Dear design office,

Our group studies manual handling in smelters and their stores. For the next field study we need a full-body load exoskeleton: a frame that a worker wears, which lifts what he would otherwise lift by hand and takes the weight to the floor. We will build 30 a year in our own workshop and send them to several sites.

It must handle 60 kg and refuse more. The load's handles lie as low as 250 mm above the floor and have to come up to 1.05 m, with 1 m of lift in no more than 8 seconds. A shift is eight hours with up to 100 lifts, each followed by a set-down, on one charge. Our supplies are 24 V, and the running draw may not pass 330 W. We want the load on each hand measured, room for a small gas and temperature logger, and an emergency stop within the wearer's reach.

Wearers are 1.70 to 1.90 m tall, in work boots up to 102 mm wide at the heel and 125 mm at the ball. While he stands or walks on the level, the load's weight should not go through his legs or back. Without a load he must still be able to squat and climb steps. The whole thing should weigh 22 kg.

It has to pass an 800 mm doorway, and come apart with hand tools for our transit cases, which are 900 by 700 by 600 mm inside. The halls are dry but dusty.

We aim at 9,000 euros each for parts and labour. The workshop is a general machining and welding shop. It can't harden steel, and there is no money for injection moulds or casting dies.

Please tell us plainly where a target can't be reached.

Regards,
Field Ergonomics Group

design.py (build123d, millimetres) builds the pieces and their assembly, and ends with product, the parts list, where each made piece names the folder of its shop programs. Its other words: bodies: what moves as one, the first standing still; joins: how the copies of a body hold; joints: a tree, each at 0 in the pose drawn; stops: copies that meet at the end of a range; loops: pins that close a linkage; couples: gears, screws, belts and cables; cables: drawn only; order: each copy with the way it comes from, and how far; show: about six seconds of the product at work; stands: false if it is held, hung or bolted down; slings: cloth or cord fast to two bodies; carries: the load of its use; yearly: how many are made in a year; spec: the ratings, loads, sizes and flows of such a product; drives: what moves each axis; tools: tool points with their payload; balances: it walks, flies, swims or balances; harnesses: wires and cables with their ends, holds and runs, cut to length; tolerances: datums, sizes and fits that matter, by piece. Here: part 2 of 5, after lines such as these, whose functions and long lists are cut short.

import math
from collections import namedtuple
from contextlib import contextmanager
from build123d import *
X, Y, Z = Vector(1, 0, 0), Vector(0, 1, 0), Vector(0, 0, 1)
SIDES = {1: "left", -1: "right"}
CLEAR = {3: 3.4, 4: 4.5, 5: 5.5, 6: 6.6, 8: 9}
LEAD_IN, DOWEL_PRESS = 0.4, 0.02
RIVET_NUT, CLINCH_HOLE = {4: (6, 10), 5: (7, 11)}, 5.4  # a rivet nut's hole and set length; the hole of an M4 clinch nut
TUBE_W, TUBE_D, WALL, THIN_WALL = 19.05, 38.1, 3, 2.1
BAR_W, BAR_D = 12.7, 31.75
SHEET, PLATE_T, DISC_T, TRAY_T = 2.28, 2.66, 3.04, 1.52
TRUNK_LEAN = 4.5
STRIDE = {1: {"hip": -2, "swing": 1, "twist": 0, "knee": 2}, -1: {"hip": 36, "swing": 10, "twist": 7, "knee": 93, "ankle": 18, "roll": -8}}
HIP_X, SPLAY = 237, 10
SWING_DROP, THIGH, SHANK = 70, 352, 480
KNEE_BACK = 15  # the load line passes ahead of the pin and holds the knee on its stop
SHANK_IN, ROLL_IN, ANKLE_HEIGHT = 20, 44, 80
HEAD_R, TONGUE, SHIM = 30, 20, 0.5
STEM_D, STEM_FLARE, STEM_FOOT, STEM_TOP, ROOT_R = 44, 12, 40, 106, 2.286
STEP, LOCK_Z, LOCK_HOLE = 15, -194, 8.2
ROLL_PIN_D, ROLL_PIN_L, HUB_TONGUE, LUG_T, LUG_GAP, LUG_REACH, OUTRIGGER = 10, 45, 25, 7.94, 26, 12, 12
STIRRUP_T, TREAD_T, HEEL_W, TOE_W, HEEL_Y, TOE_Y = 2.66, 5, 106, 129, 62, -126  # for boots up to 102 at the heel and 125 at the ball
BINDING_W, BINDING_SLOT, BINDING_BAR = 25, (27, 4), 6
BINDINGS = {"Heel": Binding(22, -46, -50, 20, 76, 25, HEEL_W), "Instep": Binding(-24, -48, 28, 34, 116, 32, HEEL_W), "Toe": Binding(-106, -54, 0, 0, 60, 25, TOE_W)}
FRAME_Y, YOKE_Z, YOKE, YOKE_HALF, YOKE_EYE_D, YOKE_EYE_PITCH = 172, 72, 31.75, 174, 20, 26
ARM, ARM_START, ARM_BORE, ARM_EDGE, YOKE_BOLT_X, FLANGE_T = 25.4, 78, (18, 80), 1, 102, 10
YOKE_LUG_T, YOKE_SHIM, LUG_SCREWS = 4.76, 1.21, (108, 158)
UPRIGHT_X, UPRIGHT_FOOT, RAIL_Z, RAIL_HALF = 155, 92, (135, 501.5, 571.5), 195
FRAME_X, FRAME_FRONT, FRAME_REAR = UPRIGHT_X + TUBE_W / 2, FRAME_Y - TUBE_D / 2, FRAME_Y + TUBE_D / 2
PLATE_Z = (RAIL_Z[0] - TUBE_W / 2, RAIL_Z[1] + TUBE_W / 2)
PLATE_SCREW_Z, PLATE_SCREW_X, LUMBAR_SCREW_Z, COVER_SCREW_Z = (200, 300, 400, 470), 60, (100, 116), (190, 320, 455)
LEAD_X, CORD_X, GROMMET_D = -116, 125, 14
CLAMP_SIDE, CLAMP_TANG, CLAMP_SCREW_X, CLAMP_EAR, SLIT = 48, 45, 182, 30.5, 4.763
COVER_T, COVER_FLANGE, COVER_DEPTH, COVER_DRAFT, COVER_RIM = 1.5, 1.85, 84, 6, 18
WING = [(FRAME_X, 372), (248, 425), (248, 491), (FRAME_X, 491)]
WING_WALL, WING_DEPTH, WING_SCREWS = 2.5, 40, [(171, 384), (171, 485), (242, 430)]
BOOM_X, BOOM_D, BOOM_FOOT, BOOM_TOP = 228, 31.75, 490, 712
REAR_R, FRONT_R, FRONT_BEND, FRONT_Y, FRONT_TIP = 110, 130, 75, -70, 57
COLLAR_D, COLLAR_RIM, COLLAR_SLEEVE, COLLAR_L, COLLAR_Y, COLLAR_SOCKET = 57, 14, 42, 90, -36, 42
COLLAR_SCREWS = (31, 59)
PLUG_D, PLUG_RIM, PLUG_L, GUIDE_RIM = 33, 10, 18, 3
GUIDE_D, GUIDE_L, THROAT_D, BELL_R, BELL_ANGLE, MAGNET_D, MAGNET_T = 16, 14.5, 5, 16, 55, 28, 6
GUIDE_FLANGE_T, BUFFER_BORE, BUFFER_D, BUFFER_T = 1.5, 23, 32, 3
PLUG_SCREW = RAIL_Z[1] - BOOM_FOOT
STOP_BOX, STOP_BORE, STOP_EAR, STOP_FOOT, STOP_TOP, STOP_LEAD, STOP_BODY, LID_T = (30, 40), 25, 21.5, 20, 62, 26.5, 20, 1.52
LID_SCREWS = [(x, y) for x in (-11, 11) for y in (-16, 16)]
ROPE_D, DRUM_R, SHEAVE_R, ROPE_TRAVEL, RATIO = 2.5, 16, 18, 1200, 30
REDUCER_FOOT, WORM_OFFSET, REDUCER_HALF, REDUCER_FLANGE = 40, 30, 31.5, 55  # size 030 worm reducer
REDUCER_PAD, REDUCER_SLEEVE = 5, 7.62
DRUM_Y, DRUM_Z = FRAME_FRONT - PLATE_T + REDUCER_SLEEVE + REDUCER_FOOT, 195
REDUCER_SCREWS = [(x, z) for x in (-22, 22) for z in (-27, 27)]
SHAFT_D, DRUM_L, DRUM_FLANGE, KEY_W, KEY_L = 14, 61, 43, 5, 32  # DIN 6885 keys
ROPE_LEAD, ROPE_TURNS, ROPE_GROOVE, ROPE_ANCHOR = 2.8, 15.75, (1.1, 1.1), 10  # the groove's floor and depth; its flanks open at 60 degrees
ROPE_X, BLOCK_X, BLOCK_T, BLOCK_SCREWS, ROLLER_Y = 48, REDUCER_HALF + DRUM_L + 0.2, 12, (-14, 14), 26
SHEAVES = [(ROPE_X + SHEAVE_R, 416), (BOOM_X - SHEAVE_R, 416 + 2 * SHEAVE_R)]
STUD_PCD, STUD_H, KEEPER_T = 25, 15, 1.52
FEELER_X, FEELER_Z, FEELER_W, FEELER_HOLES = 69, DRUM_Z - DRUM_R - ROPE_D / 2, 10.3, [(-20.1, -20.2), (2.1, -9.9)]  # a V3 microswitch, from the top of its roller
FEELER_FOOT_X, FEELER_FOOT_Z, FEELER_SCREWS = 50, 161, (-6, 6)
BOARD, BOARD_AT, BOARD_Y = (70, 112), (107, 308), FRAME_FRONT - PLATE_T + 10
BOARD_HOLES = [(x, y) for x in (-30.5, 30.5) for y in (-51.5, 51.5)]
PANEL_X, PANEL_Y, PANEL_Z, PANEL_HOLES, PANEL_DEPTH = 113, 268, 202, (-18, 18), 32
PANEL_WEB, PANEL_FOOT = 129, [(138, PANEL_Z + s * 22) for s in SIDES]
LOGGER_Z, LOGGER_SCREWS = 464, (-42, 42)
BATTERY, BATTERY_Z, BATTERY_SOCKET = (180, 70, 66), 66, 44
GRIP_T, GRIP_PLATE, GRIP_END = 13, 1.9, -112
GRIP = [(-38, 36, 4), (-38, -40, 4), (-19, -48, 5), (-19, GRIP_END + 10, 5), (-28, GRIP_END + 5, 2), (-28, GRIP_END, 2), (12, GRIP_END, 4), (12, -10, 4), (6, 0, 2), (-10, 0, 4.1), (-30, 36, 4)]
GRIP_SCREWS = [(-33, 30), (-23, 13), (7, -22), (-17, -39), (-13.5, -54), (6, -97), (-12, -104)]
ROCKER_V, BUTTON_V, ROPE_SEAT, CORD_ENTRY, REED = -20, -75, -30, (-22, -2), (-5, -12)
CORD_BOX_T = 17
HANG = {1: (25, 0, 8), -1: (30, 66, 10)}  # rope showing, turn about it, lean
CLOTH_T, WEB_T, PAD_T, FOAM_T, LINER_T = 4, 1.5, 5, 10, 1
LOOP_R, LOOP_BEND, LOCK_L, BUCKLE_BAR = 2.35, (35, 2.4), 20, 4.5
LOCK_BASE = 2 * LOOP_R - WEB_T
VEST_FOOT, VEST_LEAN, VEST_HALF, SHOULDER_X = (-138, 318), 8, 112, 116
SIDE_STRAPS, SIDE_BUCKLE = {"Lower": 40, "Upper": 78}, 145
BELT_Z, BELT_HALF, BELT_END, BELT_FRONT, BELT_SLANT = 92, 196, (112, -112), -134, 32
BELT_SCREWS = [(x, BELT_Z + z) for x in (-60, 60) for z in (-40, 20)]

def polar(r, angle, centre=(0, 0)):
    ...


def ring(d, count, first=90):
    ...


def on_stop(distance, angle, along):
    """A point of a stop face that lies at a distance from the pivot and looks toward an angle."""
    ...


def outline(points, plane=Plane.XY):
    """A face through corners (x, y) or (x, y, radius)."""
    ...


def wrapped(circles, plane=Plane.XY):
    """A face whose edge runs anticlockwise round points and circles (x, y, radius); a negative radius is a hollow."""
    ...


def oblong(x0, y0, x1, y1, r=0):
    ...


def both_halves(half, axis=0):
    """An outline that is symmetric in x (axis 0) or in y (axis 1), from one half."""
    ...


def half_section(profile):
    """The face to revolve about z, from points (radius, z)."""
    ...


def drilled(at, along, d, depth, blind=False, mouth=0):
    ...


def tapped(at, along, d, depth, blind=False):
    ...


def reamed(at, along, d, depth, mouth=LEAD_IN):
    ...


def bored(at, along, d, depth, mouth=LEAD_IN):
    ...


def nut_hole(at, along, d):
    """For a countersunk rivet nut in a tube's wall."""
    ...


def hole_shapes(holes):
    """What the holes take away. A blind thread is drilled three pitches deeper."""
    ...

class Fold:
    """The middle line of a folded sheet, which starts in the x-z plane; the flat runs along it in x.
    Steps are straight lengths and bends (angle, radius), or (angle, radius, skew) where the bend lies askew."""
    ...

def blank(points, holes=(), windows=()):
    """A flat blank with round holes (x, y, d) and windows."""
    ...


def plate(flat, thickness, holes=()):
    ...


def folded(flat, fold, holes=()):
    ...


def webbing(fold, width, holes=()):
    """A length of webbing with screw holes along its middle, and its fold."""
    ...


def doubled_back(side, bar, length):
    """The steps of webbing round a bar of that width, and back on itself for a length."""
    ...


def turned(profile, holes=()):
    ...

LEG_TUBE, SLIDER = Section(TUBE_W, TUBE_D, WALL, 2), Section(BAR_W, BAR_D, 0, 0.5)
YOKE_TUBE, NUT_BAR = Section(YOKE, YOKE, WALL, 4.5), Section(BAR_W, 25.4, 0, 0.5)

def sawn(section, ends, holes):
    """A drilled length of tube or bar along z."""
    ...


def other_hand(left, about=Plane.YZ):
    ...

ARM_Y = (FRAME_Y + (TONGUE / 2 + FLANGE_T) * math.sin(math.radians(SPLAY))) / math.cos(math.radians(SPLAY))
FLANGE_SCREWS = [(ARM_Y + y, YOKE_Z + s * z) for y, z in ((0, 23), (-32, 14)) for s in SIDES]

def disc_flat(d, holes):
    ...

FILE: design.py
FOOT_LUG_HOLES = [reamed((0, 0, LUG_T), -Z, ROLL_PIN_D + 2, LUG_T)]


def foot_lug_flat():
    """Two of them, 34 apart, take the ankle's 100 N m with 37 MPa in their bushes, and stand on the tread right under the pin"""
    floor = TREAD_T - ANKLE_HEIGHT
    return wrapped([(-LUG_REACH, floor), (OUTRIGGER - 1, floor + 1, 1), (OUTRIGGER - 2, floor + 4, 2), (18, floor + 28, -20), (18, -28, -20), (0, 0, 10.5), (-LUG_REACH, 14)]), LUG_T


def make_foot_lug():
    return plate(*foot_lug_flat(), FOOT_LUG_HOLES)


SOLE_Z, WALL_X, ARCH_Y = TREAD_T + STIRRUP_T / 2 - ANKLE_HEIGHT, -LUG_REACH - STIRRUP_T / 2, -56
EAR_TOP, EAR_HALF = BINDING_SLOT[1] / 2 + BINDING_BAR, BINDING_SLOT[0] / 2 + BINDING_BAR + 0.5


def stirrup_fold(between):
    r, inner = 6 + STIRRUP_T / 2, WALL_X - STIRRUP_T - between
    return Fold.through(STIRRUP_T, [(WALL_X, 18), (WALL_X, SOLE_Z, r), (inner, SOLE_Z, r), (inner, 0)])


HEEL_FOLD, TOE_FOLD = stirrup_fold(HEEL_W), stirrup_fold(TOE_W)


def by_slot(name, outer, along, out):
    """A point of the stirrup's flat, measured from a binding's slot."""
    b = BINDINGS[name]
    y, z = on_stop(out + b.rise * outer, 90 + b.tilt, -along)
    return (TOE_FOLD if name == "Toe" else HEEL_FOLD).flat_x(0 if outer else 4, (0, b.z + z)), b.y + y


def stirrup_flat():
    """A sole under the boot's heel and arch, an outer wall that rises to the ankle, and two inner ears, each on a bend of its own"""
    def ear(name, outer, radii=(5, 5)):
        return [(*by_slot(name, outer, s * EAR_HALF, EAR_TOP), r) for s, r in zip(SIDES if outer else reversed(SIDES), radii)]

    wall, heel, toe = HEEL_FOLD.stretches[2].start, HEEL_FOLD.stretches[2].end, TOE_FOLD.stretches[2].end
    toe_ear, heel_ear, low = ear("Toe", False), ear("Instep", False) + ear("Heel", False), ear("Toe", True)[1]
    edge = [(wall - 20, HEEL_Y, 10), *ear("Heel", True, (10, 20)), (0, 25, 5), (0, -25, 5), *ear("Instep", True, (3, 5)), (low[0], -80, 12), low, *toe_ear,
            (toe - 8, toe_ear[1][1], 8), (heel - 10, ARCH_Y - 6, 8), (heel - 10, heel_ear[0][1], 4), *heel_ear, (heel - 10, heel_ear[3][1], 4), (heel - 10, HEEL_Y, 16)]
    long, wide = BINDING_SLOT
    slots = [[(*by_slot(name, outer, along, out), r) for along, out, r in oblong(-long / 2, -wide / 2, long / 2, wide / 2, 1)] for name in BINDINGS for outer in (True, False)]
    return blank(edge, windows=[oblong(wall + 22, -104, heel - 26, -30, 10), oblong(wall + 24, -14, heel - 24, 46, 12), oblong(40, -8, 72, 8, 7), *slots])


def make_stirrup_left():
    flat = stirrup_flat()
    toe_ear = outline(oblong(HEEL_FOLD.stretches[2].end - 10, TOE_Y - 1, TOE_FOLD.length, ARCH_Y))
    with BuildPart() as stirrup:
        add(HEEL_FOLD.panels(flat - toe_ear) + TOE_FOLD.panels(flat & toe_ear))
    return stirrup.part


def make_stirrup_right():
    return other_hand(make_stirrup_left(), Plane.XZ)


def tread_flat():
    """Its wing lies under the lugs, so that the load can't tip the foot"""
    outer, wing = WALL_X - 8, LUG_GAP / 2 + LUG_T + 2
    heel, toe = outer - HEEL_W + 16, outer - TOE_W + 16
    edge = [(toe, TOE_Y, 12), (outer, TOE_Y, 12), (outer, -wing - 10, 8), (OUTRIGGER + 1, -wing, 3), (OUTRIGGER + 1, wing, 3), (outer, wing + 10, 8), (outer, HEEL_Y, 12),
            (heel, HEEL_Y, 26), (heel, ARCH_Y - 16, 10), (toe, TOE_Y + 36, 10)]
    return blank(edge, windows=[oblong(heel + 25, -102, outer - 22, -32, 10)]), TREAD_T


def make_tread():
    return plate(*tread_flat())


def binding_arch(name):
    """From the bar that it is sewn round, over the boot, to the bar that it slides round."""
    b = BINDINGS[name]
    inner, outer = (WALL_X - STIRRUP_T - b.between + LOOP_R, BINDING_SLOT[1] / 2), (WALL_X - LOOP_R, BINDING_SLOT[1] / 2 + b.rise)
    (x0, z0), (x1, z1) = (outer, inner) if name == "Instep" else (inner, outer)
    slope = math.copysign(30, x1 - x0)
    return Fold.through(WEB_T, [(x0, z0), (x0, b.arch - 38, 8), (x0 + slope, b.arch, 24), (x1 - slope, b.arch, 24), (x1, b.arch - 38, 8), (x1, z1)])


def binding_flat(name):
    """It comes back from the second bar through a cam lock, and its tail is the range of sizes."""
    arch, width = binding_arch(name), BINDINGS[name].width
    first, (turn, r), slope, *_, last = arch.steps
    side, bar = -math.copysign(1, turn), BINDING_BAR + 0.5
    sewn = doubled_back(side, bar, first) + [(-turn, r + WEB_T), slope - 2]
    tail = [(side * 180, LOOP_R), last, (-turn, r + 2 * LOOP_R), slope, (side * 35, 30), 15 if width == BINDING_W else 22]
    fold = arch.extended(sewn, tail)
    start, end = (fold.stretches[len(sewn) + k] for k in (2, 6))
    wide = [(start.start + 1, BINDING_W), (start.end - 1, width), (end.start + 1, width), (end.end - 1, BINDING_W)] * (width > BINDING_W)
    return blank(both_halves([(x, -w / 2) for x, w in [(0, BINDING_W), *wide, (fold.length, BINDING_W)]], 1)), fold


def make_binding(name):
    return folded(*binding_flat(name))


# ---- Yoke and back frame

YOKE_TUBE_CUT = YOKE_TUBE, (-YOKE_HALF, YOKE_HALF), [*(drilled((YOKE / 2, 0, s * (YOKE_BOLT_X + k * STEP)), -X, LOCK_HOLE, YOKE) for s in SIDES for k in range(3)),
                                                     *(drilled((0, -YOKE / 2, k * YOKE_EYE_PITCH), Y, YOKE_EYE_D, YOKE) for k in range(-3, 4))]
ARM_END = HIP_X - (TONGUE / 2 + FLANGE_T) * math.cos(math.radians(SPLAY)) - ARM_Y * math.sin(math.radians(SPLAY))
ARM_LINE = Plane(Pos(-FLANGE_T, 0, 0) * Rot(Z=-SPLAY) * Pos(-ARM_END, 0, 0))
YOKE_ARM_HOLES = [drilled(ARM_LINE.from_local_coords((ARM_START, 0, 0)), ARM_LINE.x_dir, *ARM_BORE, True),
                  *(drilled((0, y - ARM_Y, z - YOKE_Z), -X, CLEAR[6], FLANGE_T) for y, z in FLANGE_SCREWS)]


def make_yoke_tube():
    return sawn(*YOKE_TUBE_CUT)


def make_yoke_arm():
    """Arm and flange are one piece, with 56 MPa at the filleted root on one leg. The bolt's hole is a slot, so that the square takes the torque."""
    half, heel = ARM / 2, ARM / 2 * math.tan(math.radians(SPLAY))
    flange = both_halves([(-41, -21, 8), (6, -33, 10), (21, -20, 6)], 1)
    plan = [(ARM_START, -half, 2), (ARM_END + heel, -half, 6.5), (ARM_END + 2 * heel, -ARM), (ARM_END + ARM, 0), (ARM_END - 2 * heel, ARM), (ARM_END - heel, half, 6.5), (ARM_START, half, 2)]
    side = both_halves([(-ARM_END, -half), (-FLANGE_T, -half, ROOT_R), (-FLANGE_T, -half - 3), (0, -half - 3)], 1)
    with BuildPart() as arm:
        extrude(outline(plan, ARM_LINE), ARM, both=True)
        extrude(outline(side, Plane.XZ), 2 * ARM, both=True, mode=Mode.INTERSECT)
        split(bisect_by=Plane.YZ.offset(-FLANGE_T), keep=Keep.BOTTOM)
        extrude(outline(flange, Plane.YZ), -FLANGE_T)
        for y, z in ((y, z) for y in SIDES for z in SIDES):
            edge = ARM_LINE.location * Pos(YOKE_HALF + 1, y * half, z * half)
            extrude(edge * outline(ring(2 * ARM_EDGE, 4), Plane.YZ), -YOKE_HALF, mode=Mode.SUBTRACT)
            add(edge * Solid.revolve(half_section([(0, -ARM_EDGE), (ARM_EDGE, 0), (0, ARM_EDGE)]), 360, Axis.Z), mode=Mode.SUBTRACT)
        with BuildSketch(ARM_LINE), Locations((YOKE_BOLT_X, 0)):
            SlotOverall(LOCK_HOLE + 1.2, LOCK_HOLE, rotation=90)
        extrude(amount=ARM, both=True, mode=Mode.SUBTRACT)
        add(hole_shapes(YOKE_ARM_HOLES), mode=Mode.SUBTRACT)
    return arm.part


def yoke_lug_flat():
    half, top = YOKE / 2 + 0.1, LUG_SCREWS[1] - YOKE_Z + 13
    edge = both_halves([(24, -24, 8), (24, 26, 20), (12, top, 9)])
    return blank(edge, [(0, z - YOKE_Z, CLEAR[8]) for z in LUG_SCREWS], [oblong(-half, -half, half, half, YOKE_TUBE.r), oblong(-7, 49, 7, 75, 6)]), YOKE_LUG_T


def make_yoke_lug():
    return plate(*yoke_lug_flat())


def yoke_shim_flat():
    """Fills the gap between the two weldments. Its thickness, 0.3 to 2.28, is picked at assembly."""
    return blank(oblong(-12, LUG_SCREWS[0] - YOKE_Z - 12, 12, LUG_SCREWS[1] - YOKE_Z + 12, 9), [(0, z - YOKE_Z, CLEAR[8]) for z in LUG_SCREWS]), YOKE_SHIM


def make_yoke_shim():
    return plate(*yoke_shim_flat())


def front_nuts(stations):
    return [nut_hole((0, -TUBE_D / 2, z), Y, 5) for z in stations]


def rear_nuts(stations):
    return [nut_hole((0, TUBE_D / 2, z), -Y, 4) for z in stations]


CHEST = Plane((0, *VEST_FOOT), X, (0, *polar(1, 180 - VEST_LEAN)))
SIDE_REACH = 305
SIDE_ANCHORS = [CHEST.from_local_coords((0, v, -SIDE_REACH)) for v in SIDE_STRAPS.values()]
UPRIGHT_CUT = LEG_TUBE, (UPRIGHT_FOOT, RAIL_Z[1] - TUBE_W / 2), [
    *front_nuts(PLATE_SCREW_Z), *rear_nuts(COVER_SCREW_Z), *(drilled((0, -TUBE_D / 2, z), Y, 6, WALL) for z in LUMBAR_SCREW_Z),
    drilled((TUBE_W / 2, 0, SHEAVES[0][1] + SHEAVE_R), -X, 10, TUBE_W),
    *(drilled((TUBE_W / 2, 0, z), -X, CLEAR[8], TUBE_W) for z in LUG_SCREWS), *(nut_hole((s * TUBE_W / 2, p.Y - FRAME_Y, p.Z), -s * X, 4) for s in SIDES for p in SIDE_ANCHORS)]
BOTTOM_RAIL_CUT = LEG_TUBE._replace(wall=THIN_WALL), (TUBE_W / 2 - UPRIGHT_X, UPRIGHT_X - TUBE_W / 2), [
    *front_nuts((-PLATE_SCREW_X, PLATE_SCREW_X)), *rear_nuts([0]), drilled((TUBE_W / 2, 0, LEAD_X), -X, GROMMET_D, TUBE_W)]
CLAMP_HOLES = [drilled((-TUBE_W / 2, 0, s * CLAMP_SCREW_X), X, CLEAR[6], WALL) for s in SIDES]
SHOULDER_RAIL_CUT = LEG_TUBE, (-RAIL_HALF, RAIL_HALF), [
    *front_nuts((-PLATE_SCREW_X, PLATE_SCREW_X)), *rear_nuts([0]), *(drilled((TUBE_W / 2, 0, s * CLAMP_SCREW_X), -X, CLEAR[6], WALL) for s in SIDES),
    *(drilled((TUBE_W / 2, 0, s * CORD_X), -X, GROMMET_D, TUBE_W) for s in SIDES)]
TOP_RAIL_CUT = LEG_TUBE, (-RAIL_HALF, RAIL_HALF), CLAMP_HOLES + [nut_hole((-TUBE_W / 2, 0, s * SHOULDER_X), X, 4) for s in SIDES]
POST_CUT = LEG_TUBE, (RAIL_Z[1] + TUBE_W / 2, RAIL_Z[2] - TUBE_W / 2), [drilled((0, TUBE_D / 2, RAIL_Z[1] + 20), -Y, 4, WALL)]
NUT_BAR_X, NUT_BAR_Y = FRAME_X - WALL - NUT_BAR.w / 2, FRAME_FRONT + WALL + NUT_BAR.h / 2
NUT_BAR_CUT = NUT_BAR, (UPRIGHT_FOOT + 1, LUG_SCREWS[1] + 10), [*(tapped((BAR_W / 2, FRAME_Y - NUT_BAR_Y, z), -X, 8, BAR_W) for z in LUG_SCREWS),
                                                               *(tapped((0, -NUT_BAR.h / 2, z), Y, 5, 8.5, True) for z in LUMBAR_SCREW_Z)]


def make_upright():
    return sawn(*UPRIGHT_CUT)


def make_bottom_rail():
    return sawn(*BOTTOM_RAIL_CUT)


def make_shoulder_rail():
    return sawn(*SHOULDER_RAIL_CUT)


def make_top_rail():
    return sawn(*TOP_RAIL_CUT)


def make_post():
    return sawn(*POST_CUT)


def make_nut_bar():
    return sawn(*NUT_BAR_CUT)


PLATE_SCREWS = both_halves([(UPRIGHT_X, z) for z in PLATE_SCREW_Z] + [(PLATE_SCREW_X, z) for z in RAIL_Z[:2]])
STUD_SCREWS = [[(x + u, z + v) for u, v in ring(STUD_PCD, 3, 0)] for x, z in SHEAVES]
STANDOFFS = [(BOARD_AT[0] + x, BOARD_AT[1] + z) for x, z in BOARD_HOLES]
PLATE_NUTS = both_halves(PANEL_FOOT) + [(x, LOGGER_Z) for x in LOGGER_SCREWS] + [(FEELER_FOOT_X, FEELER_FOOT_Z + z) for z in FEELER_SCREWS]
WINCH_PLATE_HOLES = [drilled((*p, PLATE_T), -Z, d, PLATE_T) for d, points in ((CLINCH_HOLE, PLATE_NUTS), (4.2, both_halves(STANDOFFS))) for p in points]


def winch_plate_flat():
    edge = both_halves([(FRAME_X, PLATE_Z[0], 3), (*WING[0], 5), (*WING[1], 8), (*WING[2], 3), (RAIL_HALF - 3, WING[2][1], 3), (RAIL_HALF - 3, PLATE_Z[1], 3)])
    holes = [*((*p, CLEAR[4]) for stud in STUD_SCREWS for p in stud), *((*p, CLEAR[3]) for p in WING_SCREWS),
             *((BLOCK_X + BLOCK_T / 2, DRUM_Z + z, CLEAR[5]) for z in BLOCK_SCREWS)]
    windows = [oblong(s * 14, z, s * 62, z + 56, 12) for s in SIDES for z in (250, 318)] + [oblong(-28, LOGGER_Z - 15, 28, LOGGER_Z + 15, 8)]  # shut by the back cushion
    return blank(edge, both_halves(holes) + [(*p, 6) for p in PLATE_SCREWS] + [(x, DRUM_Z + z, CLEAR[8]) for x, z in REDUCER_SCREWS], windows), PLATE_T


def make_winch_plate():
    return plate(*winch_plate_flat(), WINCH_PLATE_HOLES)


LUMBAR_SCREWS = both_halves([(NUT_BAR_X, z) for z in LUMBAR_SCREW_Z])
LUMBAR_PLATE_HOLES = [drilled((*p, PLATE_T), -Z, CLINCH_HOLE, PLATE_T) for p in BELT_SCREWS]


def lumbar_plate_flat():
    edge = both_halves([(85, BELT_Z - 48, 15), (135, UPRIGHT_FOOT, 15), (FRAME_X - 1, UPRIGHT_FOOT, 3), (FRAME_X - 1, PLATE_Z[0] - 1, 3)])
    return blank(edge, [(*p, 6) for p in LUMBAR_SCREWS], [oblong(-42, BELT_Z - 28, 42, BELT_Z + 16, 12)]), PLATE_T


def make_lumbar_plate():
    return plate(*lumbar_plate_flat(), LUMBAR_PLATE_HOLES)


# ---- Booms

BOOM_CLAMP_HOLES = [bored((0, 0, BAR_W / 2), -Z, BOOM_D + 0.05, BAR_W), tapped((CLAMP_SCREW_X - BOOM_X, 0, BAR_W / 2), -Z, 6, BAR_W),
                    drilled((CLAMP_SIDE / 2, 0, 0), -X, CLEAR[5], 9), drilled((9, CLAMP_EAR, 0), -X, CLEAR[6], 7), tapped((-12, CLAMP_EAR, 0), X, 6, 10)]


def make_boom_clamp():
    """A slit collar on a tang that plugs into a rail"""
    half, rail, ear = CLAMP_SIDE / 2, RAIL_HALF - BOOM_X, CLAMP_EAR + 7
    edge = [(rail - CLAMP_TANG, -BAR_D / 2, 2), (rail + 3, -BAR_D / 2, 7), (-16, -21, 7), (half, -21, 14), (half, 21, 10), (9, 21, 4.1), (9, ear, 1), (-12, ear, 1), (-12, 22, 4.1),
            (rail + 3, BAR_D / 2, 7), (rail - CLAMP_TANG, BAR_D / 2, 2)]
    with BuildPart() as clamp:
        extrude(outline(edge), BAR_W / 2, both=True)
        for window in (oblong(-SLIT / 2, 0, SLIT / 2, ear), oblong(rail - CLAMP_TANG + 5, -9.5, rail - 20, 9.5, 4.1)):
            extrude(outline(window), BAR_W / 2, both=True, mode=Mode.SUBTRACT)
        add(hole_shapes(BOOM_CLAMP_HOLES), mode=Mode.SUBTRACT)
    return clamp.part


# Each boom half in the y-z plane: start, heading, straight, bend, radius, straight. The rated load bends the tube with 85 MPa at its clamps
REAR_BOOM = (FRAME_Y, BOOM_FOOT), 90, BOOM_TOP - BOOM_FOOT - REAR_R, 90, REAR_R, FRAME_Y - REAR_R - (COLLAR_Y + COLLAR_L - COLLAR_SOCKET)
FRONT_BOOM = (COLLAR_Y + COLLAR_SOCKET, BOOM_TOP), 180, COLLAR_Y + COLLAR_SOCKET - FRONT_Y, FRONT_BEND, FRONT_R, FRONT_TIP


def boom_line(start, heading, first, bend, radius, last):
    centre = polar(radius, heading + 90, polar(first, heading, start))
    arc = [polar(radius, heading - 90 + bend * k / 2, centre) for k in range(3)]
    with BuildLine(Plane.YZ) as line:
        Line(start, arc[0])
        ThreePointArc(*arc)
        Line(arc[2], polar(last, heading + bend, arc[2]))
    return line.wire()


def bent_tube(line, holes):
    with BuildPart() as boom:
        with BuildSketch(Plane(line @ 0, X, line % 0)):
            Circle(BOOM_D / 2)
            Circle(BOOM_D / 2 - THIN_WALL, mode=Mode.SUBTRACT)
        sweep(path=line)
        add(hole_shapes(holes), mode=Mode.SUBTRACT)
    return boom.part


TIP = Plane(boom_line(*FRONT_BOOM) @ 1, X, boom_line(*FRONT_BOOM) % 1)
TIP_SCREW, STOP_SCREW = (TIP.from_local_coords((0, -BOOM_D / 2, -PLUG_SCREW - back)) for back in (0, 2 * STOP_EAR))
REAR_BOOM_HOLES = [*(drilled((s * BOOM_D / 2, FRAME_Y, RAIL_Z[1]), -s * X, CLEAR[5], THIN_WALL + 1) for s in SIDES),
                   drilled((0, COLLAR_Y + COLLAR_SCREWS[1], BOOM_TOP - BOOM_D / 2), Z, 5.3, THIN_WALL + 1)]
FRONT_BOOM_HOLES = [drilled((0, COLLAR_Y + COLLAR_SCREWS[0], BOOM_TOP - BOOM_D / 2), Z, 5.3, THIN_WALL + 1), drilled(TIP_SCREW, TIP.y_dir, CLEAR[5], THIN_WALL + 1),
                    tapped(STOP_SCREW, TIP.y_dir, 5, THIN_WALL + 1)]


def make_rear_boom():
    return bent_tube(boom_line(*REAR_BOOM), REAR_BOOM_HOLES)


def make_front_boom():
    return bent_tube(boom_line(*FRONT_BOOM), FRONT_BOOM_HOLES)


SOCKET_R = BOOM_D / 2 + 0.075
BOOM_COLLAR = ([(COLLAR_D / 2 - 2, 0), (COLLAR_D / 2, 2), (COLLAR_D / 2, COLLAR_RIM), (COLLAR_SLEEVE / 2, COLLAR_RIM + 4), (COLLAR_SLEEVE / 2, COLLAR_L - 2), (COLLAR_SLEEVE / 2 - 2, COLLAR_L)],
               [(SOCKET_R + 0.8, COLLAR_L), (SOCKET_R, COLLAR_L - 0.8), (SOCKET_R, COLLAR_L - COLLAR_SOCKET), (13, COLLAR_L - COLLAR_SOCKET), (13, COLLAR_SOCKET),
                (SOCKET_R, COLLAR_SOCKET), (SOCKET_R, 0.8), (SOCKET_R + 0.8, 0)])
BOOM_COLLAR_HOLES = [tapped((COLLAR_SLEEVE / 2, 0, z), -X, 5, 6) for z in COLLAR_SCREWS]


def make_boom_collar():
    """The tips of its two screws stand in the tubes as pins."""
    return turned(BOOM_COLLAR[0] + BOOM_COLLAR[1], BOOM_COLLAR_HOLES)


PLUG_R = BOOM_D / 2 - THIN_WALL - 0.075
BOOM_PLUG_HOLES = [tapped((PLUG_R, 0, -PLUG_SCREW), -X, 5, PLUG_R - 2)]
BOOM_PLUG = ([(PLUG_R - 1, -PLUG_L), (PLUG_R, 1 - PLUG_L), (PLUG_R, 0), (PLUG_D / 2, 0), (PLUG_D / 2, PLUG_RIM - 0.5), (PLUG_D / 2 - 0.5, PLUG_RIM)],
             [(MAGNET_D / 2 + 0.1, PLUG_RIM), (MAGNET_D / 2 + 0.1, PLUG_RIM - MAGNET_T), (GUIDE_D / 2 + 0.5, PLUG_RIM - MAGNET_T), (GUIDE_D / 2, PLUG_RIM - MAGNET_T - 0.5),
              (GUIDE_D / 2, -5), (2.5, -5), (2.5, -8), (3.6, -8), (3.6, -PLUG_L)])
BELL_ARM = BELL_R * math.tan(math.radians(BELL_ANGLE / 2)) + 0.5
BELL_MOUTH = polar(BELL_ARM, 90 - BELL_ANGLE, (THROAT_D / 2, 0))
ROPE_GUIDE = ([(GUIDE_D / 2 - 0.5, -GUIDE_L), (GUIDE_D / 2 + 0.02, 1 - GUIDE_L), (GUIDE_D / 2 + 0.02, 0), (BUFFER_D / 2, 0), (BUFFER_D / 2, GUIDE_FLANGE_T),
               (BUFFER_BORE / 2 - 0.1, GUIDE_FLANGE_T), (BUFFER_BORE / 2 - 0.1, GUIDE_RIM)],
              [(BELL_MOUTH[0], GUIDE_RIM), (THROAT_D / 2, GUIDE_RIM - BELL_MOUTH[1], BELL_R), (THROAT_D / 2, 0.4 - GUIDE_L), (THROAT_D / 2 + 0.4, -GUIDE_L)])


def make_boom_plug():
    """Ends the rope's sheath at the boom's foot and head, and is the nut of the screw that pins it there."""
    return turned(BOOM_PLUG[0] + BOOM_PLUG[1], BOOM_PLUG_HOLES)


def make_rope_guide():
    """A hard-anodised fairlead. Its bell has the drum's radius, for a rope that leaves up to 55 degrees off the axis."""
    return turned(ROPE_GUIDE[0] + ROPE_GUIDE[1])


def buffer_flat():
    """The hand control would meet it 10 beyond the end of its way."""
    return disc_flat(BUFFER_D, [(0, 0, BUFFER_BORE)])[0], BUFFER_T


def make_boom_buffer():
    return plate(*buffer_flat())


STOP_EDGE = both_halves([(-STOP_BOX[0] / 2, STOP_BOX[1] / 2, 4), (-6.5, STOP_BOX[1] / 2, 1), (-6.5, STOP_EAR - 6, 3)])


def make_stop_housing():
    """Holds the stop button behind the right boom's tip, by the wearer's hand and in his sight"""
    foot = STOP_FOOT - 8
    with BuildPart() as housing:
        with BuildSketch(Plane.XY.offset(foot)):
            RectangleRounded(STOP_BOX[0] - 6, 2 * STOP_EAR + 13, 6)
        extrude(amount=STOP_FOOT - foot)
        extrude(outline(both_halves(STOP_EDGE, 1), Plane.XY.offset(foot)), STOP_TOP - foot)
        Cylinder(STOP_BORE / 2, 2 * STOP_TOP, mode=Mode.SUBTRACT)
        Cylinder(BOOM_D / 2 + 0.03, 4 * STOP_EAR, rotation=(90, 0, 0), mode=Mode.SUBTRACT)
        add(hole_shapes([drilled((0, STOP_EAR - 6, STOP_LEAD), -Y, 6, 5), *(drilled((*p, STOP_TOP), -Z, 2.3, 10) for p in LID_SCREWS),
                         *(drilled((0, s * STOP_EAR, STOP_FOOT), -Z, 5.7, STOP_FOOT) for s in SIDES)]), mode=Mode.SUBTRACT)
    return housing.part


def stop_lid_flat():
    """The button is nutted on it in the open, in a keyed 16 mm cut-out to IEC 60947-5-1"""
    with BuildSketch() as flat:
        add(blank(both_halves(STOP_EDGE, 1), [(0, 0, 16.2), *((*p, 3.2) for p in LID_SCREWS)]))
        add(outline(oblong(0, -1, 9.8, 1, 0.3)), mode=Mode.SUBTRACT)
    return flat.face(), LID_T


def make_stop_lid():
    return plate(*stop_lid_flat())


# ---- Winch

KEY_X = (-REDUCER_HALF - DRUM_L / 2, 0, REDUCER_HALF + DRUM_L / 2)
KEY_FLOOR, KEYWAY_TOP = SHAFT_D / 2 - 3, SHAFT_D / 2 + 2.3
DRUM_SHAFT = both_halves([(0, BLOCK_X + 9), (5.5, BLOCK_X + 9), (6.005, BLOCK_X + 8.5), (6.005, BLOCK_X), (SHAFT_D / 2 - 0.3, BLOCK_X), (SHAFT_D / 2 - 0.01, BLOCK_X - 0.5)], 1)


def make_drum_shaft():
    with BuildPart() as shaft:
        revolve(half_section(DRUM_SHAFT), Axis.Z)
        with BuildSketch(Plane.YZ.offset(KEY_FLOOR)), Locations(*((0, z) for z in KEY_X)):
            SlotOverall(KEY_L, KEY_W, rotation=90)
        extrude(amount=KEY_W, mode=Mode.SUBTRACT)
    return shaft.part


DRUM = ([(DRUM_FLANGE / 2 - 0.5, 0), (DRUM_FLANGE / 2, 0.5), (DRUM_FLANGE / 2, DRUM_L - 1.5), (DRUM_FLANGE / 2 - 0.5, DRUM_L - 1), (8.5, DRUM_L - 1), (8.5, DRUM_L)],
        [(SHAFT_D / 2, DRUM_L), (SHAFT_D / 2, 0.5), (SHAFT_D / 2 + 0.5, 0)])
ROPE_BED, FIRST_TURN = DRUM_R - ROPE_D / 2, DRUM_L - 1 - ROPE_ANCHOR - 1.5
DRUM_BARREL = (2.5, DRUM_L - 1 - ROPE_ANCHOR, ROPE_BED + ROPE_GROOVE[1])
DRUM_RUN_OUTS = [(z, z + 3.15, ROPE_BED - 0.15) for z in (DRUM_BARREL[0], DRUM_BARREL[1] - 3.15)]
DRUM_HOLES = [drilled((0, DRUM_R + 0.3, DRUM_L - 1), -Z, 3, ROPE_ANCHOR), drilled((0, DRUM_FLANGE / 2, DRUM_L - 1 - ROPE_ANCHOR / 2), -Y, 7, 10, True)]


def make_drum_left():
    """One layer of rope in a right-hand groove. Its end is knotted, behind four spare turns, in a pocket that opens on the thick flange's rim."""
    (low, _, crest), (floor, depth) = DRUM_BARREL, ROPE_GROOVE
    path = Edge.make_helix(ROPE_LEAD, ROPE_LEAD, ROPE_BED).rotate(Axis.Z, 90)
    section = both_halves([(ROPE_BED, -floor / 2), (crest + 0.2, -floor / 2 - (depth + 0.2) * math.tan(math.radians(30)))], 1)
    turn = Solid.sweep(outline(section, Plane.YZ), path, is_frenet=True)
    with BuildPart() as drum:
        revolve(half_section(DRUM[0] + DRUM[1]), Axis.Z)
        for start, end, floor in (DRUM_BARREL, *DRUM_RUN_OUTS):
            revolve(half_section(oblong(floor, start, DRUM_FLANGE, end)), Axis.Z, mode=Mode.SUBTRACT)
        for k in range(math.ceil(ROPE_TURNS)):
            add(turn.translate(Z * (FIRST_TURN - (k + 1) * ROPE_LEAD)), mode=Mode.SUBTRACT)
        revolve(half_section(oblong(SHAFT_D, low - 1, DRUM_FLANGE / 2 - 1, low)), Axis.Z)
        extrude(outline(oblong(0, -KEY_W / 2, KEYWAY_TOP, KEY_W / 2)), DRUM_L, mode=Mode.SUBTRACT)
        add(hole_shapes(DRUM_HOLES), mode=Mode.SUBTRACT)
    return drum.part


def make_drum_right():
    return other_hand(make_drum_left(), Plane.XZ)


BLOCK_FOOT, BLOCK_SHOULDER_D = FRAME_FRONT - DRUM_Y, 24
BEARING_BLOCK_HOLES = [bored((0, 0, 0), Z, 27.98, 8), reamed((ROLLER_Y, 0, 0), Z, 6 - DOWEL_PRESS, BLOCK_T), *(tapped((BLOCK_FOOT, y, BLOCK_T / 2), X, 5, 11.5, True) for y in BLOCK_SCREWS)]


def make_bearing_block():
    """Seats a 6001 bearing (12 x 28 x 8, sealed, C3 clearance) and carries the pinch roller."""
    with BuildPart() as block:
        extrude(wrapped([(BLOCK_FOOT + 1, 20, 1), (BLOCK_FOOT + 1, -20, 1), (0, 0, 19), (ROLLER_Y, 0, 7), (0, 0, 19)]), BLOCK_T)
        Cylinder(BLOCK_SHOULDER_D / 2, 3 * BLOCK_T, mode=Mode.SUBTRACT)
        extrude(outline(oblong(BLOCK_FOOT + 6, -8, -20, 8, 5)), BLOCK_T, mode=Mode.SUBTRACT)
        add(hole_shapes(BEARING_BLOCK_HOLES), mode=Mode.SUBTRACT)
    return block.part


def feeler_bracket_flat():
    """Holds the lower limit switch under the left drum. It is set in its slots so that the rope just works the switch."""
    web, foot = FEELER_X - (FEELER_W + SHEET) / 2, FRAME_FRONT + SHEET / 2
    fold = Fold.through(SHEET, [(FEELER_FOOT_X - 6.5, foot), (web, foot, 1.5 * SHEET), (web, DRUM_Y + 8)])
    holes = [(fold.flat_x(2, (web, DRUM_Y + y)), FEELER_FOOT_Z - FEELER_Z - z, 3.2) for y, z in FEELER_HOLES]
    slots = [oblong(6.5 - CLEAR[4] / 2, z - 3.5, 6.5 + CLEAR[4] / 2, z + 3.5, 2) for z in FEELER_SCREWS]
    return blank(oblong(0, -12, fold.length, 12, 3), holes, slots), fold


def make_feeler_bracket():
    return folded(*feeler_bracket_flat())


def reducer_pad_flat():
    """The reducer rides on the drum shaft. Its screws clamp sleeves that float in the plate, and this pad takes its torque."""
    return blank(oblong(-31, -38, 31, 38, 4), [(*p, CLEAR[8]) for p in REDUCER_SCREWS], [oblong(-13, -28, 13, 28, 5)]), REDUCER_PAD


def make_reducer_pad():
    return plate(*reducer_pad_flat())


SHEAVE = [(SHEAVE_R + 2.5, -1.5), (SHEAVE_R + 3, -1), (SHEAVE_R + 3, 8), (SHEAVE_R + 2.5, 8.5)], [(13.5, 8.5), (12.995, 8), (12.995, 0), (11, 0), (11, -1.5)]
SHEAVE_GROOVE = (4, 3, SHEAVE_R - ROPE_D / 2)


def make_sheave():
    """Pressed on a 6000 bearing (10 x 26 x 8, shielded, C3 clearance) in an N7 seat, up to a shoulder."""
    z, width, floor = SHEAVE_GROOVE
    with BuildPart() as sheave:
        revolve(half_section(SHEAVE[0] + SHEAVE[1]), Axis.Z)
        with BuildSketch(Plane.XZ), Locations((floor + 5, z)):
            SlotOverall(10, width)
        revolve(axis=Axis.Z, mode=Mode.SUBTRACT)
    return sheave.part


SHEAVE_STUD = ([(0, 0), (16.5, 0), (17, 0.5), (17, 6.5), (16.5, 7), (7, 7), (7, STUD_H), (4.995, STUD_H), (4.995, STUD_H + 7.3), (4.5, STUD_H + 7.8), (0, STUD_H + 7.8)],
               [tapped((0, 0, STUD_H + 7.8), -Z, 5, 10.5, True), *(tapped((*p, 0), Z, 4, 7) for p in ring(STUD_PCD, 3, 0))])


def make_sheave_stud():
    return turned(*SHEAVE_STUD)


def rope_keeper_flat():
    fold = Fold.through(KEEPER_T, [(-8, KEEPER_T / 2), (SHEAVE_R + 3.6 + KEEPER_T / 2, KEEPER_T / 2, 1.5 * KEEPER_T), (SHEAVE_R + 3.6 + KEEPER_T / 2, -11)])
    return blank(oblong(0, -7, fold.length, 7, 3), [(8, 0, CLEAR[5])]), fold


def make_rope_keeper():
    return folded(*rope_keeper_flat())


SWITCH_BRACKET_HOLES = [drilled((x, z - PANEL_Z, FRAME_FRONT), Z, CLEAR[4], SHEET) for x, z in PANEL_FOOT]

def switch_bracket_flat():
    """Holds the lamp, or the fuse and the main switch, up to holes in the cover."""
    foot, top, r = FRAME_FRONT + SHEET / 2, PANEL_Y - SHEET / 2, 1.5 * SHEET
    fold = Fold.through(SHEET, [(PANEL_FOOT[0][0] + 6.5, foot), (PANEL_WEB, foot, r), (PANEL_WEB, top, r), (PANEL_X - 14, top)])
    holes = [(fold.flat_x(4, (PANEL_X, top)), z, 16.2) for z in PANEL_HOLES]
    web = fold.stretches[2]
    return blank(oblong(0, -33, fold.length, 33, 4), holes, [oblong(web.start + 14, -15, web.end - 14, 15, 8)]), fold


def make_switch_bracket():
    return folded(*switch_bracket_flat(), SWITCH_BRACKET_HOLES)


def make_board():
    return plate(blank(oblong(-BOARD[0] / 2, -BOARD[1] / 2, BOARD[0] / 2, BOARD[1] / 2), [(*p, 3.2) for p in BOARD_HOLES]), 1.6)


PANEL_PARTS = {"Warning lamp": (1, PANEL_HOLES[1], 24), "Fuse holder": (-1, PANEL_HOLES[0], 24), "Main switch": (-1, PANEL_HOLES[1], 20)}  # side, height, hole in the cover
COVER_SCREWS = both_halves([(UPRIGHT_X, z) for z in COVER_SCREW_Z]) + [(0, z) for z in RAIL_Z[:2]]
REAR_COVER_HOLES = [*(drilled((*p, COVER_FLANGE), -Z, 5.5, COVER_FLANGE) for p in COVER_SCREWS),
                    *(drilled((-s * PANEL_X, PANEL_Z + z, COVER_DEPTH), -Z, d, COVER_T) for s, z, d in PANEL_PARTS.values()),
                    *(drilled((12 * k, z, COVER_DEPTH), -Z, 5, COVER_T) for k in range(-3, 4) for z in (280, 292, 448, 460))]


def cover_tub(inset):
    """The cover's drafted tub, inset from its outside."""
    with BuildPart() as tub:
        sections = []
        for z in (-20, COVER_DEPTH - inset):
            side = COVER_RIM + inset + z * math.tan(math.radians(COVER_DRAFT))
            sections.append(outline(oblong(side - FRAME_X, PLATE_Z[0] + side, FRAME_X - side, PLATE_Z[1] - side, 50 - side), Plane.XY.offset(z)))
        loft(sections, ruled=True)
        fillet(tub.edges().group_by(Axis.Z)[-1], 12 - inset)
    return tub.part


def make_rear_cover():
    with BuildPart() as cover:
        extrude(outline(oblong(1 - FRAME_X, PLATE_Z[0], FRAME_X - 1, PLATE_Z[1])), COVER_FLANGE)
        add(cover_tub(0))
        fillet(cover.faces().filter_by(Plane.XY).sort_by(Axis.Z)[-2].inner_wires()[0].edges(), 2)
        add(cover_tub(COVER_T), mode=Mode.SUBTRACT)
        split(bisect_by=Plane.XY)
        add(hole_shapes(REAR_COVER_HOLES), mode=Mode.SUBTRACT)
    return cover.part


def make_wing_cover_left():
    """Closes the outer sheave against the winch plate, the upright and the shoulder rail."""
    (inner, low), (outer, knee), (_, top), _ = WING
    rise = WING_WALL * math.hypot(outer - inner, knee - low) / (outer - inner)
    room = [(inner, low + rise), (outer - WING_WALL, knee + rise - WING_WALL * (knee - low) / (outer - inner), 8 - WING_WALL), (outer - WING_WALL, top), (inner, top)]
    with BuildPart() as cover:
        extrude(outline([(inner + 0.5, low, 1), (outer, knee, 8), (outer, top), (inner + 0.5, top)]), -WING_DEPTH)
        extrude(outline(room), WING_WALL - WING_DEPTH, mode=Mode.SUBTRACT)
        with BuildSketch(), Locations(*WING_SCREWS):
            Circle(4.8)
        extrude(amount=-WING_DEPTH)
        add(hole_shapes([drilled((*p, 0), -Z, 2.3, 10) for p in WING_SCREWS]), mode=Mode.SUBTRACT)
    return cover.part


def make_wing_cover_right():
    return other_hand(make_wing_cover_left(), Plane.XZ)


STRAP_SCREW_Z = BATTERY[2] / 2 + 14
BATTERY_TRAY_HOLES = [drilled((0, s * STRAP_SCREW_Z, TRAY_T), -Z, CLINCH_HOLE, TRAY_T) for s in SIDES]


def battery_tray_flat():
    side, half = BATTERY[0] / 2 + 0.5 + TRAY_T / 2, BATTERY[2] / 2
    fold = Fold.through(TRAY_T, both_halves([(-side, 24), (-side, TRAY_T / 2, 2.5 * TRAY_T)]))
    middle = fold.length / 2
    edge = both_halves([(0, 8 - half, 5), (middle - 60, 8 - half, 10), (middle - 26, -STRAP_SCREW_Z - 9, 5), (middle + 26, -STRAP_SCREW_Z - 9, 5), (middle + 60, 8 - half, 10), (fold.length, 8 - half, 5)], 1)
    return blank(edge, windows=[oblong(middle + x - 30, YOKE_Z - BATTERY_Z - 8, middle + x + 30, YOKE_Z - BATTERY_Z + 8, 7) for x in (-42, 42)]), fold


def make_battery_tray():
    return folded(*battery_tray_flat(), BATTERY_TRAY_HOLES)


def battery_strap_flat():
    side, foot = (BATTERY[2] + WEB_T) / 2, TRAY_T + WEB_T / 2
    fold = Fold.through(WEB_T, both_halves([(-STRAP_SCREW_Z - 8, foot), (-side, foot, 3), (-side, foot + BATTERY[1], 10 + WEB_T / 2)]))
    return webbing(fold, 38, (8, fold.length - 8))


def make_battery_strap():
    return folded(*battery_strap_flat())


# ---- Hand controls

CONTROL_BODY_HOLES = [*(tapped((*p, GRIP_T / 2), -Z, 4, GRIP_T) for p in GRIP_SCREWS), drilled((0, 0, 0), -Y, 3.5, -ROPE_SEAT),
                      tapped((0, GRIP_END, 0), Y, 6, 14, True), tapped((-19, BUTTON_V, 0), X, 7, 6)]


def make_control_body():
    """The rope's stop bears under the room's roof. The notch takes a rocker for a 19.2 x 13 cut-out."""
    room = [(-36, 6, 2.5), (-36, -34, 2.5), (-24, -34, 2.5), (-11, -31, 4), (-8, -60, 2.5), (-13, -63, 2.5), (-13, -88, 2.5), (7, -88, 2.5), (7, ROPE_SEAT, 2.5), (REED[0], ROPE_SEAT, 1),
            (REED[0], -2.5, 2.5), (-12, -2.5, 1), (-17, 6, 2.5)]
    with BuildPart() as body:
        extrude(outline(GRIP), GRIP_T / 2, both=True)
        extrude(outline(room), GRIP_T / 2, both=True, mode=Mode.SUBTRACT)
        with Locations((-36, ROCKER_V)):
            Box(10, 19.2, GRIP_T, mode=Mode.SUBTRACT)
        add(hole_shapes(CONTROL_BODY_HOLES), mode=Mode.SUBTRACT)
    return body.part


def control_plate_flat(*more):
    """The two plates are the empty hook's overhaul weight; they are austenitic, so that the limit magnet's field reaches the reed."""
    return blank(GRIP, [*((*p, CLEAR[4]) for p in GRIP_SCREWS), *more]), GRIP_PLATE


CORD_HOLE = (*CORD_ENTRY, 8)


def make_control_front():
    return plate(*control_plate_flat())


def make_control_back():
    return plate(*control_plate_flat(CORD_HOLE))


def make_cord_box():
    """Guards the cord's plug on the control's back."""
    side, low = GRIP[-2][0], CORD_ENTRY[1] - 12
    with BuildPart() as box:
        extrude(blank([GRIP[0], (GRIP[0][0], low, 4), (side, low, 4), *GRIP[-2:]], [(*CORD_ENTRY, 14), *((*p, CLEAR[4]) for p in GRIP_SCREWS[:2])]), CORD_BOX_T, dir=-Z)
    return box.part


# ---- Vest and belt

RAIL_TOP = RAIL_Z[2] + TUBE_W / 2
SHOULDER = Fold.through(CLOTH_T, [VEST_FOOT, (*polar(316, 90 - VEST_LEAN, VEST_FOOT), 74), (60, 616, 150), (138, RAIL_TOP - CLOTH_T / 2, 40), (FRAME_Y + 16, RAIL_TOP - CLOTH_T / 2)])
VEST = Fold(CLOTH_T, VEST_FOOT, 90 - VEST_LEAN, [*SHOULDER.steps[:4], 5])
NECKLINE, KEEPER_V, HEM = 222, 247, 10


def vest_flat():
    """A padded bib whose two bands lie on the shoulders, under the shoulder straps."""
    band = (SHOULDER_X - 42, SHOULDER_X + 24)
    edge = both_halves([(0, -VEST_HALF, 8), (120, -VEST_HALF - 14, 100), (NECKLINE - 20, -band[1], 100), (VEST.length, -band[1], 4), (VEST.length, -band[0], 4), (NECKLINE, -band[0], 20)], 1)
    return blank(edge), VEST


def make_vest():
    return folded(*vest_flat())


def shoulder_strap_flat():
    """From its tail on the chest through the cam lock, and over the vest's band to the top rail."""
    lift, start = (CLOTH_T + WEB_T) / 2, NECKLINE - 38
    first, bend, second, *rest = [(step[0], step[1] - math.copysign(lift, step[0])) if isinstance(step, tuple) else step for step in SHOULDER.steps]
    c, n = polar(1, -bend[0])
    at = polar(lift + LOCK_BASE, 180 - VEST_LEAN, polar(start, 90 - VEST_LEAN, VEST_FOOT))
    fold = Fold(WEB_T, at, 90 - VEST_LEAN, [first - start - LOCK_BASE * c / n, bend, second + LOCK_BASE / n, *rest])
    return webbing(fold, 38, [fold.length - 16])


def make_shoulder_strap():
    return folded(*shoulder_strap_flat())


def strap_keeper_flat():
    return webbing(Fold(WEB_T, (0.5, WEB_T / 2), 0, [19, (180, LOOP_R), 39, (180, LOOP_R), 19]), 25)


def make_strap_keeper():
    return folded(*strap_keeper_flat())


def vest_hem_flat():
    return blank(oblong(2 - VEST_HALF, 0, VEST_HALF - 2, HEM, 4)), WEB_T


def make_vest_hem():
    return plate(*vest_hem_flat())


CHEST_STRAP_X, CHEST_STRAP_SLANT = 90, 6.7


def chest_strap_flat():
    return blank(oblong(-19, HEM + 2.5, 19, NECKLINE - 12)), WEB_T


def make_chest_strap():
    return plate(*chest_strap_flat())


WING_R, WING_V = 56, 62
VEST_WING = Fold.through(CLOTH_T, [(VEST_HALF - 30, -CLOTH_T), (FRAME_X - CLOTH_T / 2, -CLOTH_T, WING_R), (FRAME_X - CLOTH_T / 2, -105)])


def vest_wing_flat():
    return blank(both_halves([(0, -WING_V), (VEST_WING.stretches[0].end - 2, -WING_V), (VEST_WING.length, -36, 10)], 1)), VEST_WING


def make_vest_wing():
    return folded(*vest_wing_flat())


def buckle_reach(width):
    """From a side-release buckle's middle to the bar of each half."""
    return 0.4 * width + 9.5


TAILS = {"Lower side strap left": [(-37, 13), 26, (161, 7, -37), 18, (69, 31, -58), 95],
         "Upper side strap left": [(-28, 24), 26, (148, 17, -45), 108, (49, 86, -36), 90],
         "Lower side strap right": [(-33, 61), 38, (150, 15, 41), 20, (16, 225, 31), 170],
         "Upper side strap right": [(-26, 22), 24, (77, 22, 28), 61, (110, 44, 42), 84],
         "Belt strap left": [(-70, 12), 18, (110, 7, 36), 99, (89, 19, 58), 61],
         "Belt strap right": [(45, 26), 20, (137, 9, 40), 46, (72, 33, -21), 23]}


def side_strap_flat(name):
    """Sewn on the vest's wing, and drawn tight round the bar of the buckle's plug."""
    start = CLOTH_T + WING_R + 2
    run = SIDE_BUCKLE - buckle_reach(25) - start
    return webbing(Fold(WEB_T, (FRAME_X + WEB_T / 2, -start), -90, [run, *doubled_back(1, BUCKLE_BAR, 24), *TAILS[name]]), 25)


def make_side_strap(name):
    return folded(*side_strap_flat(name))


def anchor_strap_flat():
    """Screwed to the upright, and sewn round the bar of the buckle's socket."""
    end = 14
    run = SIDE_REACH + end - SIDE_BUCKLE - buckle_reach(25)
    return webbing(Fold(WEB_T, (FRAME_X + WEB_T / 2, -SIDE_REACH - end), 90, [run, *doubled_back(-1, BUCKLE_BAR, 50)]), 25, [end])


def make_anchor_strap():
    return folded(*anchor_strap_flat())


def zip_frame_flat():
    return blank(oblong(-16, -96, 16, 96, 15), windows=[oblong(-6, -86, 6, 86, 5.5)]), WEB_T


def window_frame_flat():
    return blank(oblong(-57, -42, 57, 42, 9), windows=[oblong(-46, -31, 46, 31, 3)]), WEB_T


def window_flat():
    return blank(oblong(-54, -39, 54, 39, 6)), 0.5


BACK_PAD, SPINE_WINDOW = both_halves([(95, 146, 30), (120, 490, 40)]), oblong(-14, 250, 14, 430, 13)


def back_pad_flat():
    return blank(BACK_PAD, windows=[SPINE_WINDOW]), LINER_T


def back_cushion_flat():
    """Firm closed-cell foam under the back pad, with the reducer's screws sunk in it"""
    return blank(BACK_PAD, [(x, DRUM_Z + z, 16) for x, z in REDUCER_SCREWS], [SPINE_WINDOW]), FOAM_T


def lumbar_cushion_flat():
    """Bonded into the belt, whose screws lie at the bottom of its holes"""
    return blank(oblong(-80, BELT_Z - 56, 80, BELT_Z + 48, 12), [(*p, 12) for p in BELT_SCREWS]), FOAM_T


def make_zip_frame():
    return plate(*zip_frame_flat())


def make_window_frame():
    return plate(*window_frame_flat())


def make_pocket_window():
    return plate(*window_flat())


def make_back_pad():
    return plate(*back_pad_flat())


def make_back_cushion():
    return plate(*back_cushion_flat())


def make_lumbar_cushion():
    return plate(*lumbar_cushion_flat())


def on_belt(along, out):
    """A point by the belt pad's slanted end: back along it, and out from its middle."""
    return polar(out, BELT_SLANT - 90, polar(along, BELT_SLANT, BELT_END))


def belt_pad_flat():
    reach = (BELT_HALF - BELT_END[0]) / math.cos(math.radians(BELT_SLANT))
    fold = Fold.through(PAD_T, both_halves([BELT_END, (*on_belt(reach, 0), 70), (BELT_HALF, FRAME_FRONT - PLATE_T - PAD_T / 2, 115)]))
    return blank(both_halves([(0, -26, 14), (50, -48, 30), (fold.length - 50, -48, 30), (fold.length, -26, 14)], 1),
                 [(fold.length / 2 + x, BELT_Z - z, CLEAR[4]) for x, z in BELT_SCREWS]), fold


def make_belt_pad():
    return folded(*belt_pad_flat())


BELT_LOCK = 16


def belt_strap_flat(s):
    """The left one is sewn on the pad and drawn through the buckle's plug. The right one is sewn to its socket, and drawn through a cam lock on the pad."""
    start = on_belt(28, (PAD_T + WEB_T) / 2 + LOCK_BASE * (s < 0))
    bend = polar((BELT_FRONT - start[1]) / math.sin(math.radians(BELT_SLANT)), BELT_SLANT, start)
    run, tail = Fold.through(WEB_T, [start, (*bend, 90), (buckle_reach(38), BELT_FRONT)]), TAILS[f"Belt strap {SIDES[s]}"]
    if s > 0:
        return webbing(run.extended(after=doubled_back(1, BUCKLE_BAR, 26) + tail), 38)
    return webbing(run.extended(tail, doubled_back(1, BUCKLE_BAR, run.steps[-1]) + [(20, 90 + WEB_T), 2]), 38)


def make_belt_strap(s):
    return folded(*belt_strap_flat(s))


FLAP_OUT = (PAD_T + CLOTH_T) / 2
HIP_FLAPS = {1: [(*on_belt(66, FLAP_OUT), 30), (262, -72, 40), (278, -46)], -1: [(*on_belt(118, FLAP_OUT), 50), (222, -8)]}


def hip_flap_flat(s):
    fold = Fold.through(CLOTH_T, [on_belt(30, (PAD_T + CLOTH_T) / 2), *HIP_FLAPS[s]])
    return blank(both_halves([(0, -10), (fold.length, -27, 6)], 1)), fold


def make_hip_flap_left():
    return folded(*hip_flap_flat(1))


def make_hip_flap_right():
    return folded(*hip_flap_flat(-1))


# ---- The stride

def spot(frame, *point):
    return (frame * Pos(*point)).position


def way(frame, direction):
    return spot(frame, *direction) - frame.position


def leg_frames(trunk, s, q):
    """The frame of each link of one leg at joint angles q."""
    f = {"pelvis": trunk * Pos(s * HIP_X, 0, 0) * Rot(Z=s * SPLAY)}
    f["hip"] = f["pelvis"] * Rot(X=-q["hip"])
    f["swing"] = f["hip"] * Pos(0, 0, -SWING_DROP) * Rot(Y=-s * q["swing"])
    f["twist"] = f["swing"] * Rot(Z=s * q["twist"])
    f["knee"] = f["twist"] * Pos(0, KNEE_BACK, -THIGH) * Rot(X=q["knee"])
    f["ankle"] = f["knee"] * Pos(-s * SHANK_IN, -KNEE_BACK, -SHANK) * Rot(X=-q.get("ankle", 0))
    f["roll"] = f["ankle"] * Pos(-s * ROLL_IN, 0, 0) * Rot(Y=-s * q.get("roll", 0))
    return f


def planted(s, **q):
    """A leg's angles, with those of the ankle that lay its sole flat."""
    plumb = way(leg_frames(Rot(Y=TRUNK_LEAN), s, q)["ankle"].inverse(), Z)
    return q | {"ankle": math.degrees(math.atan2(plumb.Y, plumb.Z)), "roll": -s * math.degrees(math.asin(plumb.X))}


STRIDE[1] = planted(1, **STRIDE[1])
TRUNK = Pos(0, 0, ANKLE_HEIGHT - leg_frames(Rot(Y=TRUNK_LEAN), 1, STRIDE[1])["roll"].position.Z) * Rot(Y=TRUNK_LEAN)
LEG = {s: leg_frames(TRUNK, s, STRIDE[s]) for s in SIDES}
ROPE_EXIT = {s: spot(TRUNK * Pos(s * BOOM_X, 0, 0) * TIP.location, 0, 0, PLUG_RIM + GUIDE_RIM) for s in SIDES}
CONTROL = {s: Pos(ROPE_EXIT[s] - Z * drop) * Rot(Z=turn) * Rot(Y=-lean) * Rot(X=90) for s, (drop, turn, lean) in HANG.items()}


# ---- Bought parts

ON_Z = (Align.CENTER, Align.CENTER, Align.MIN)
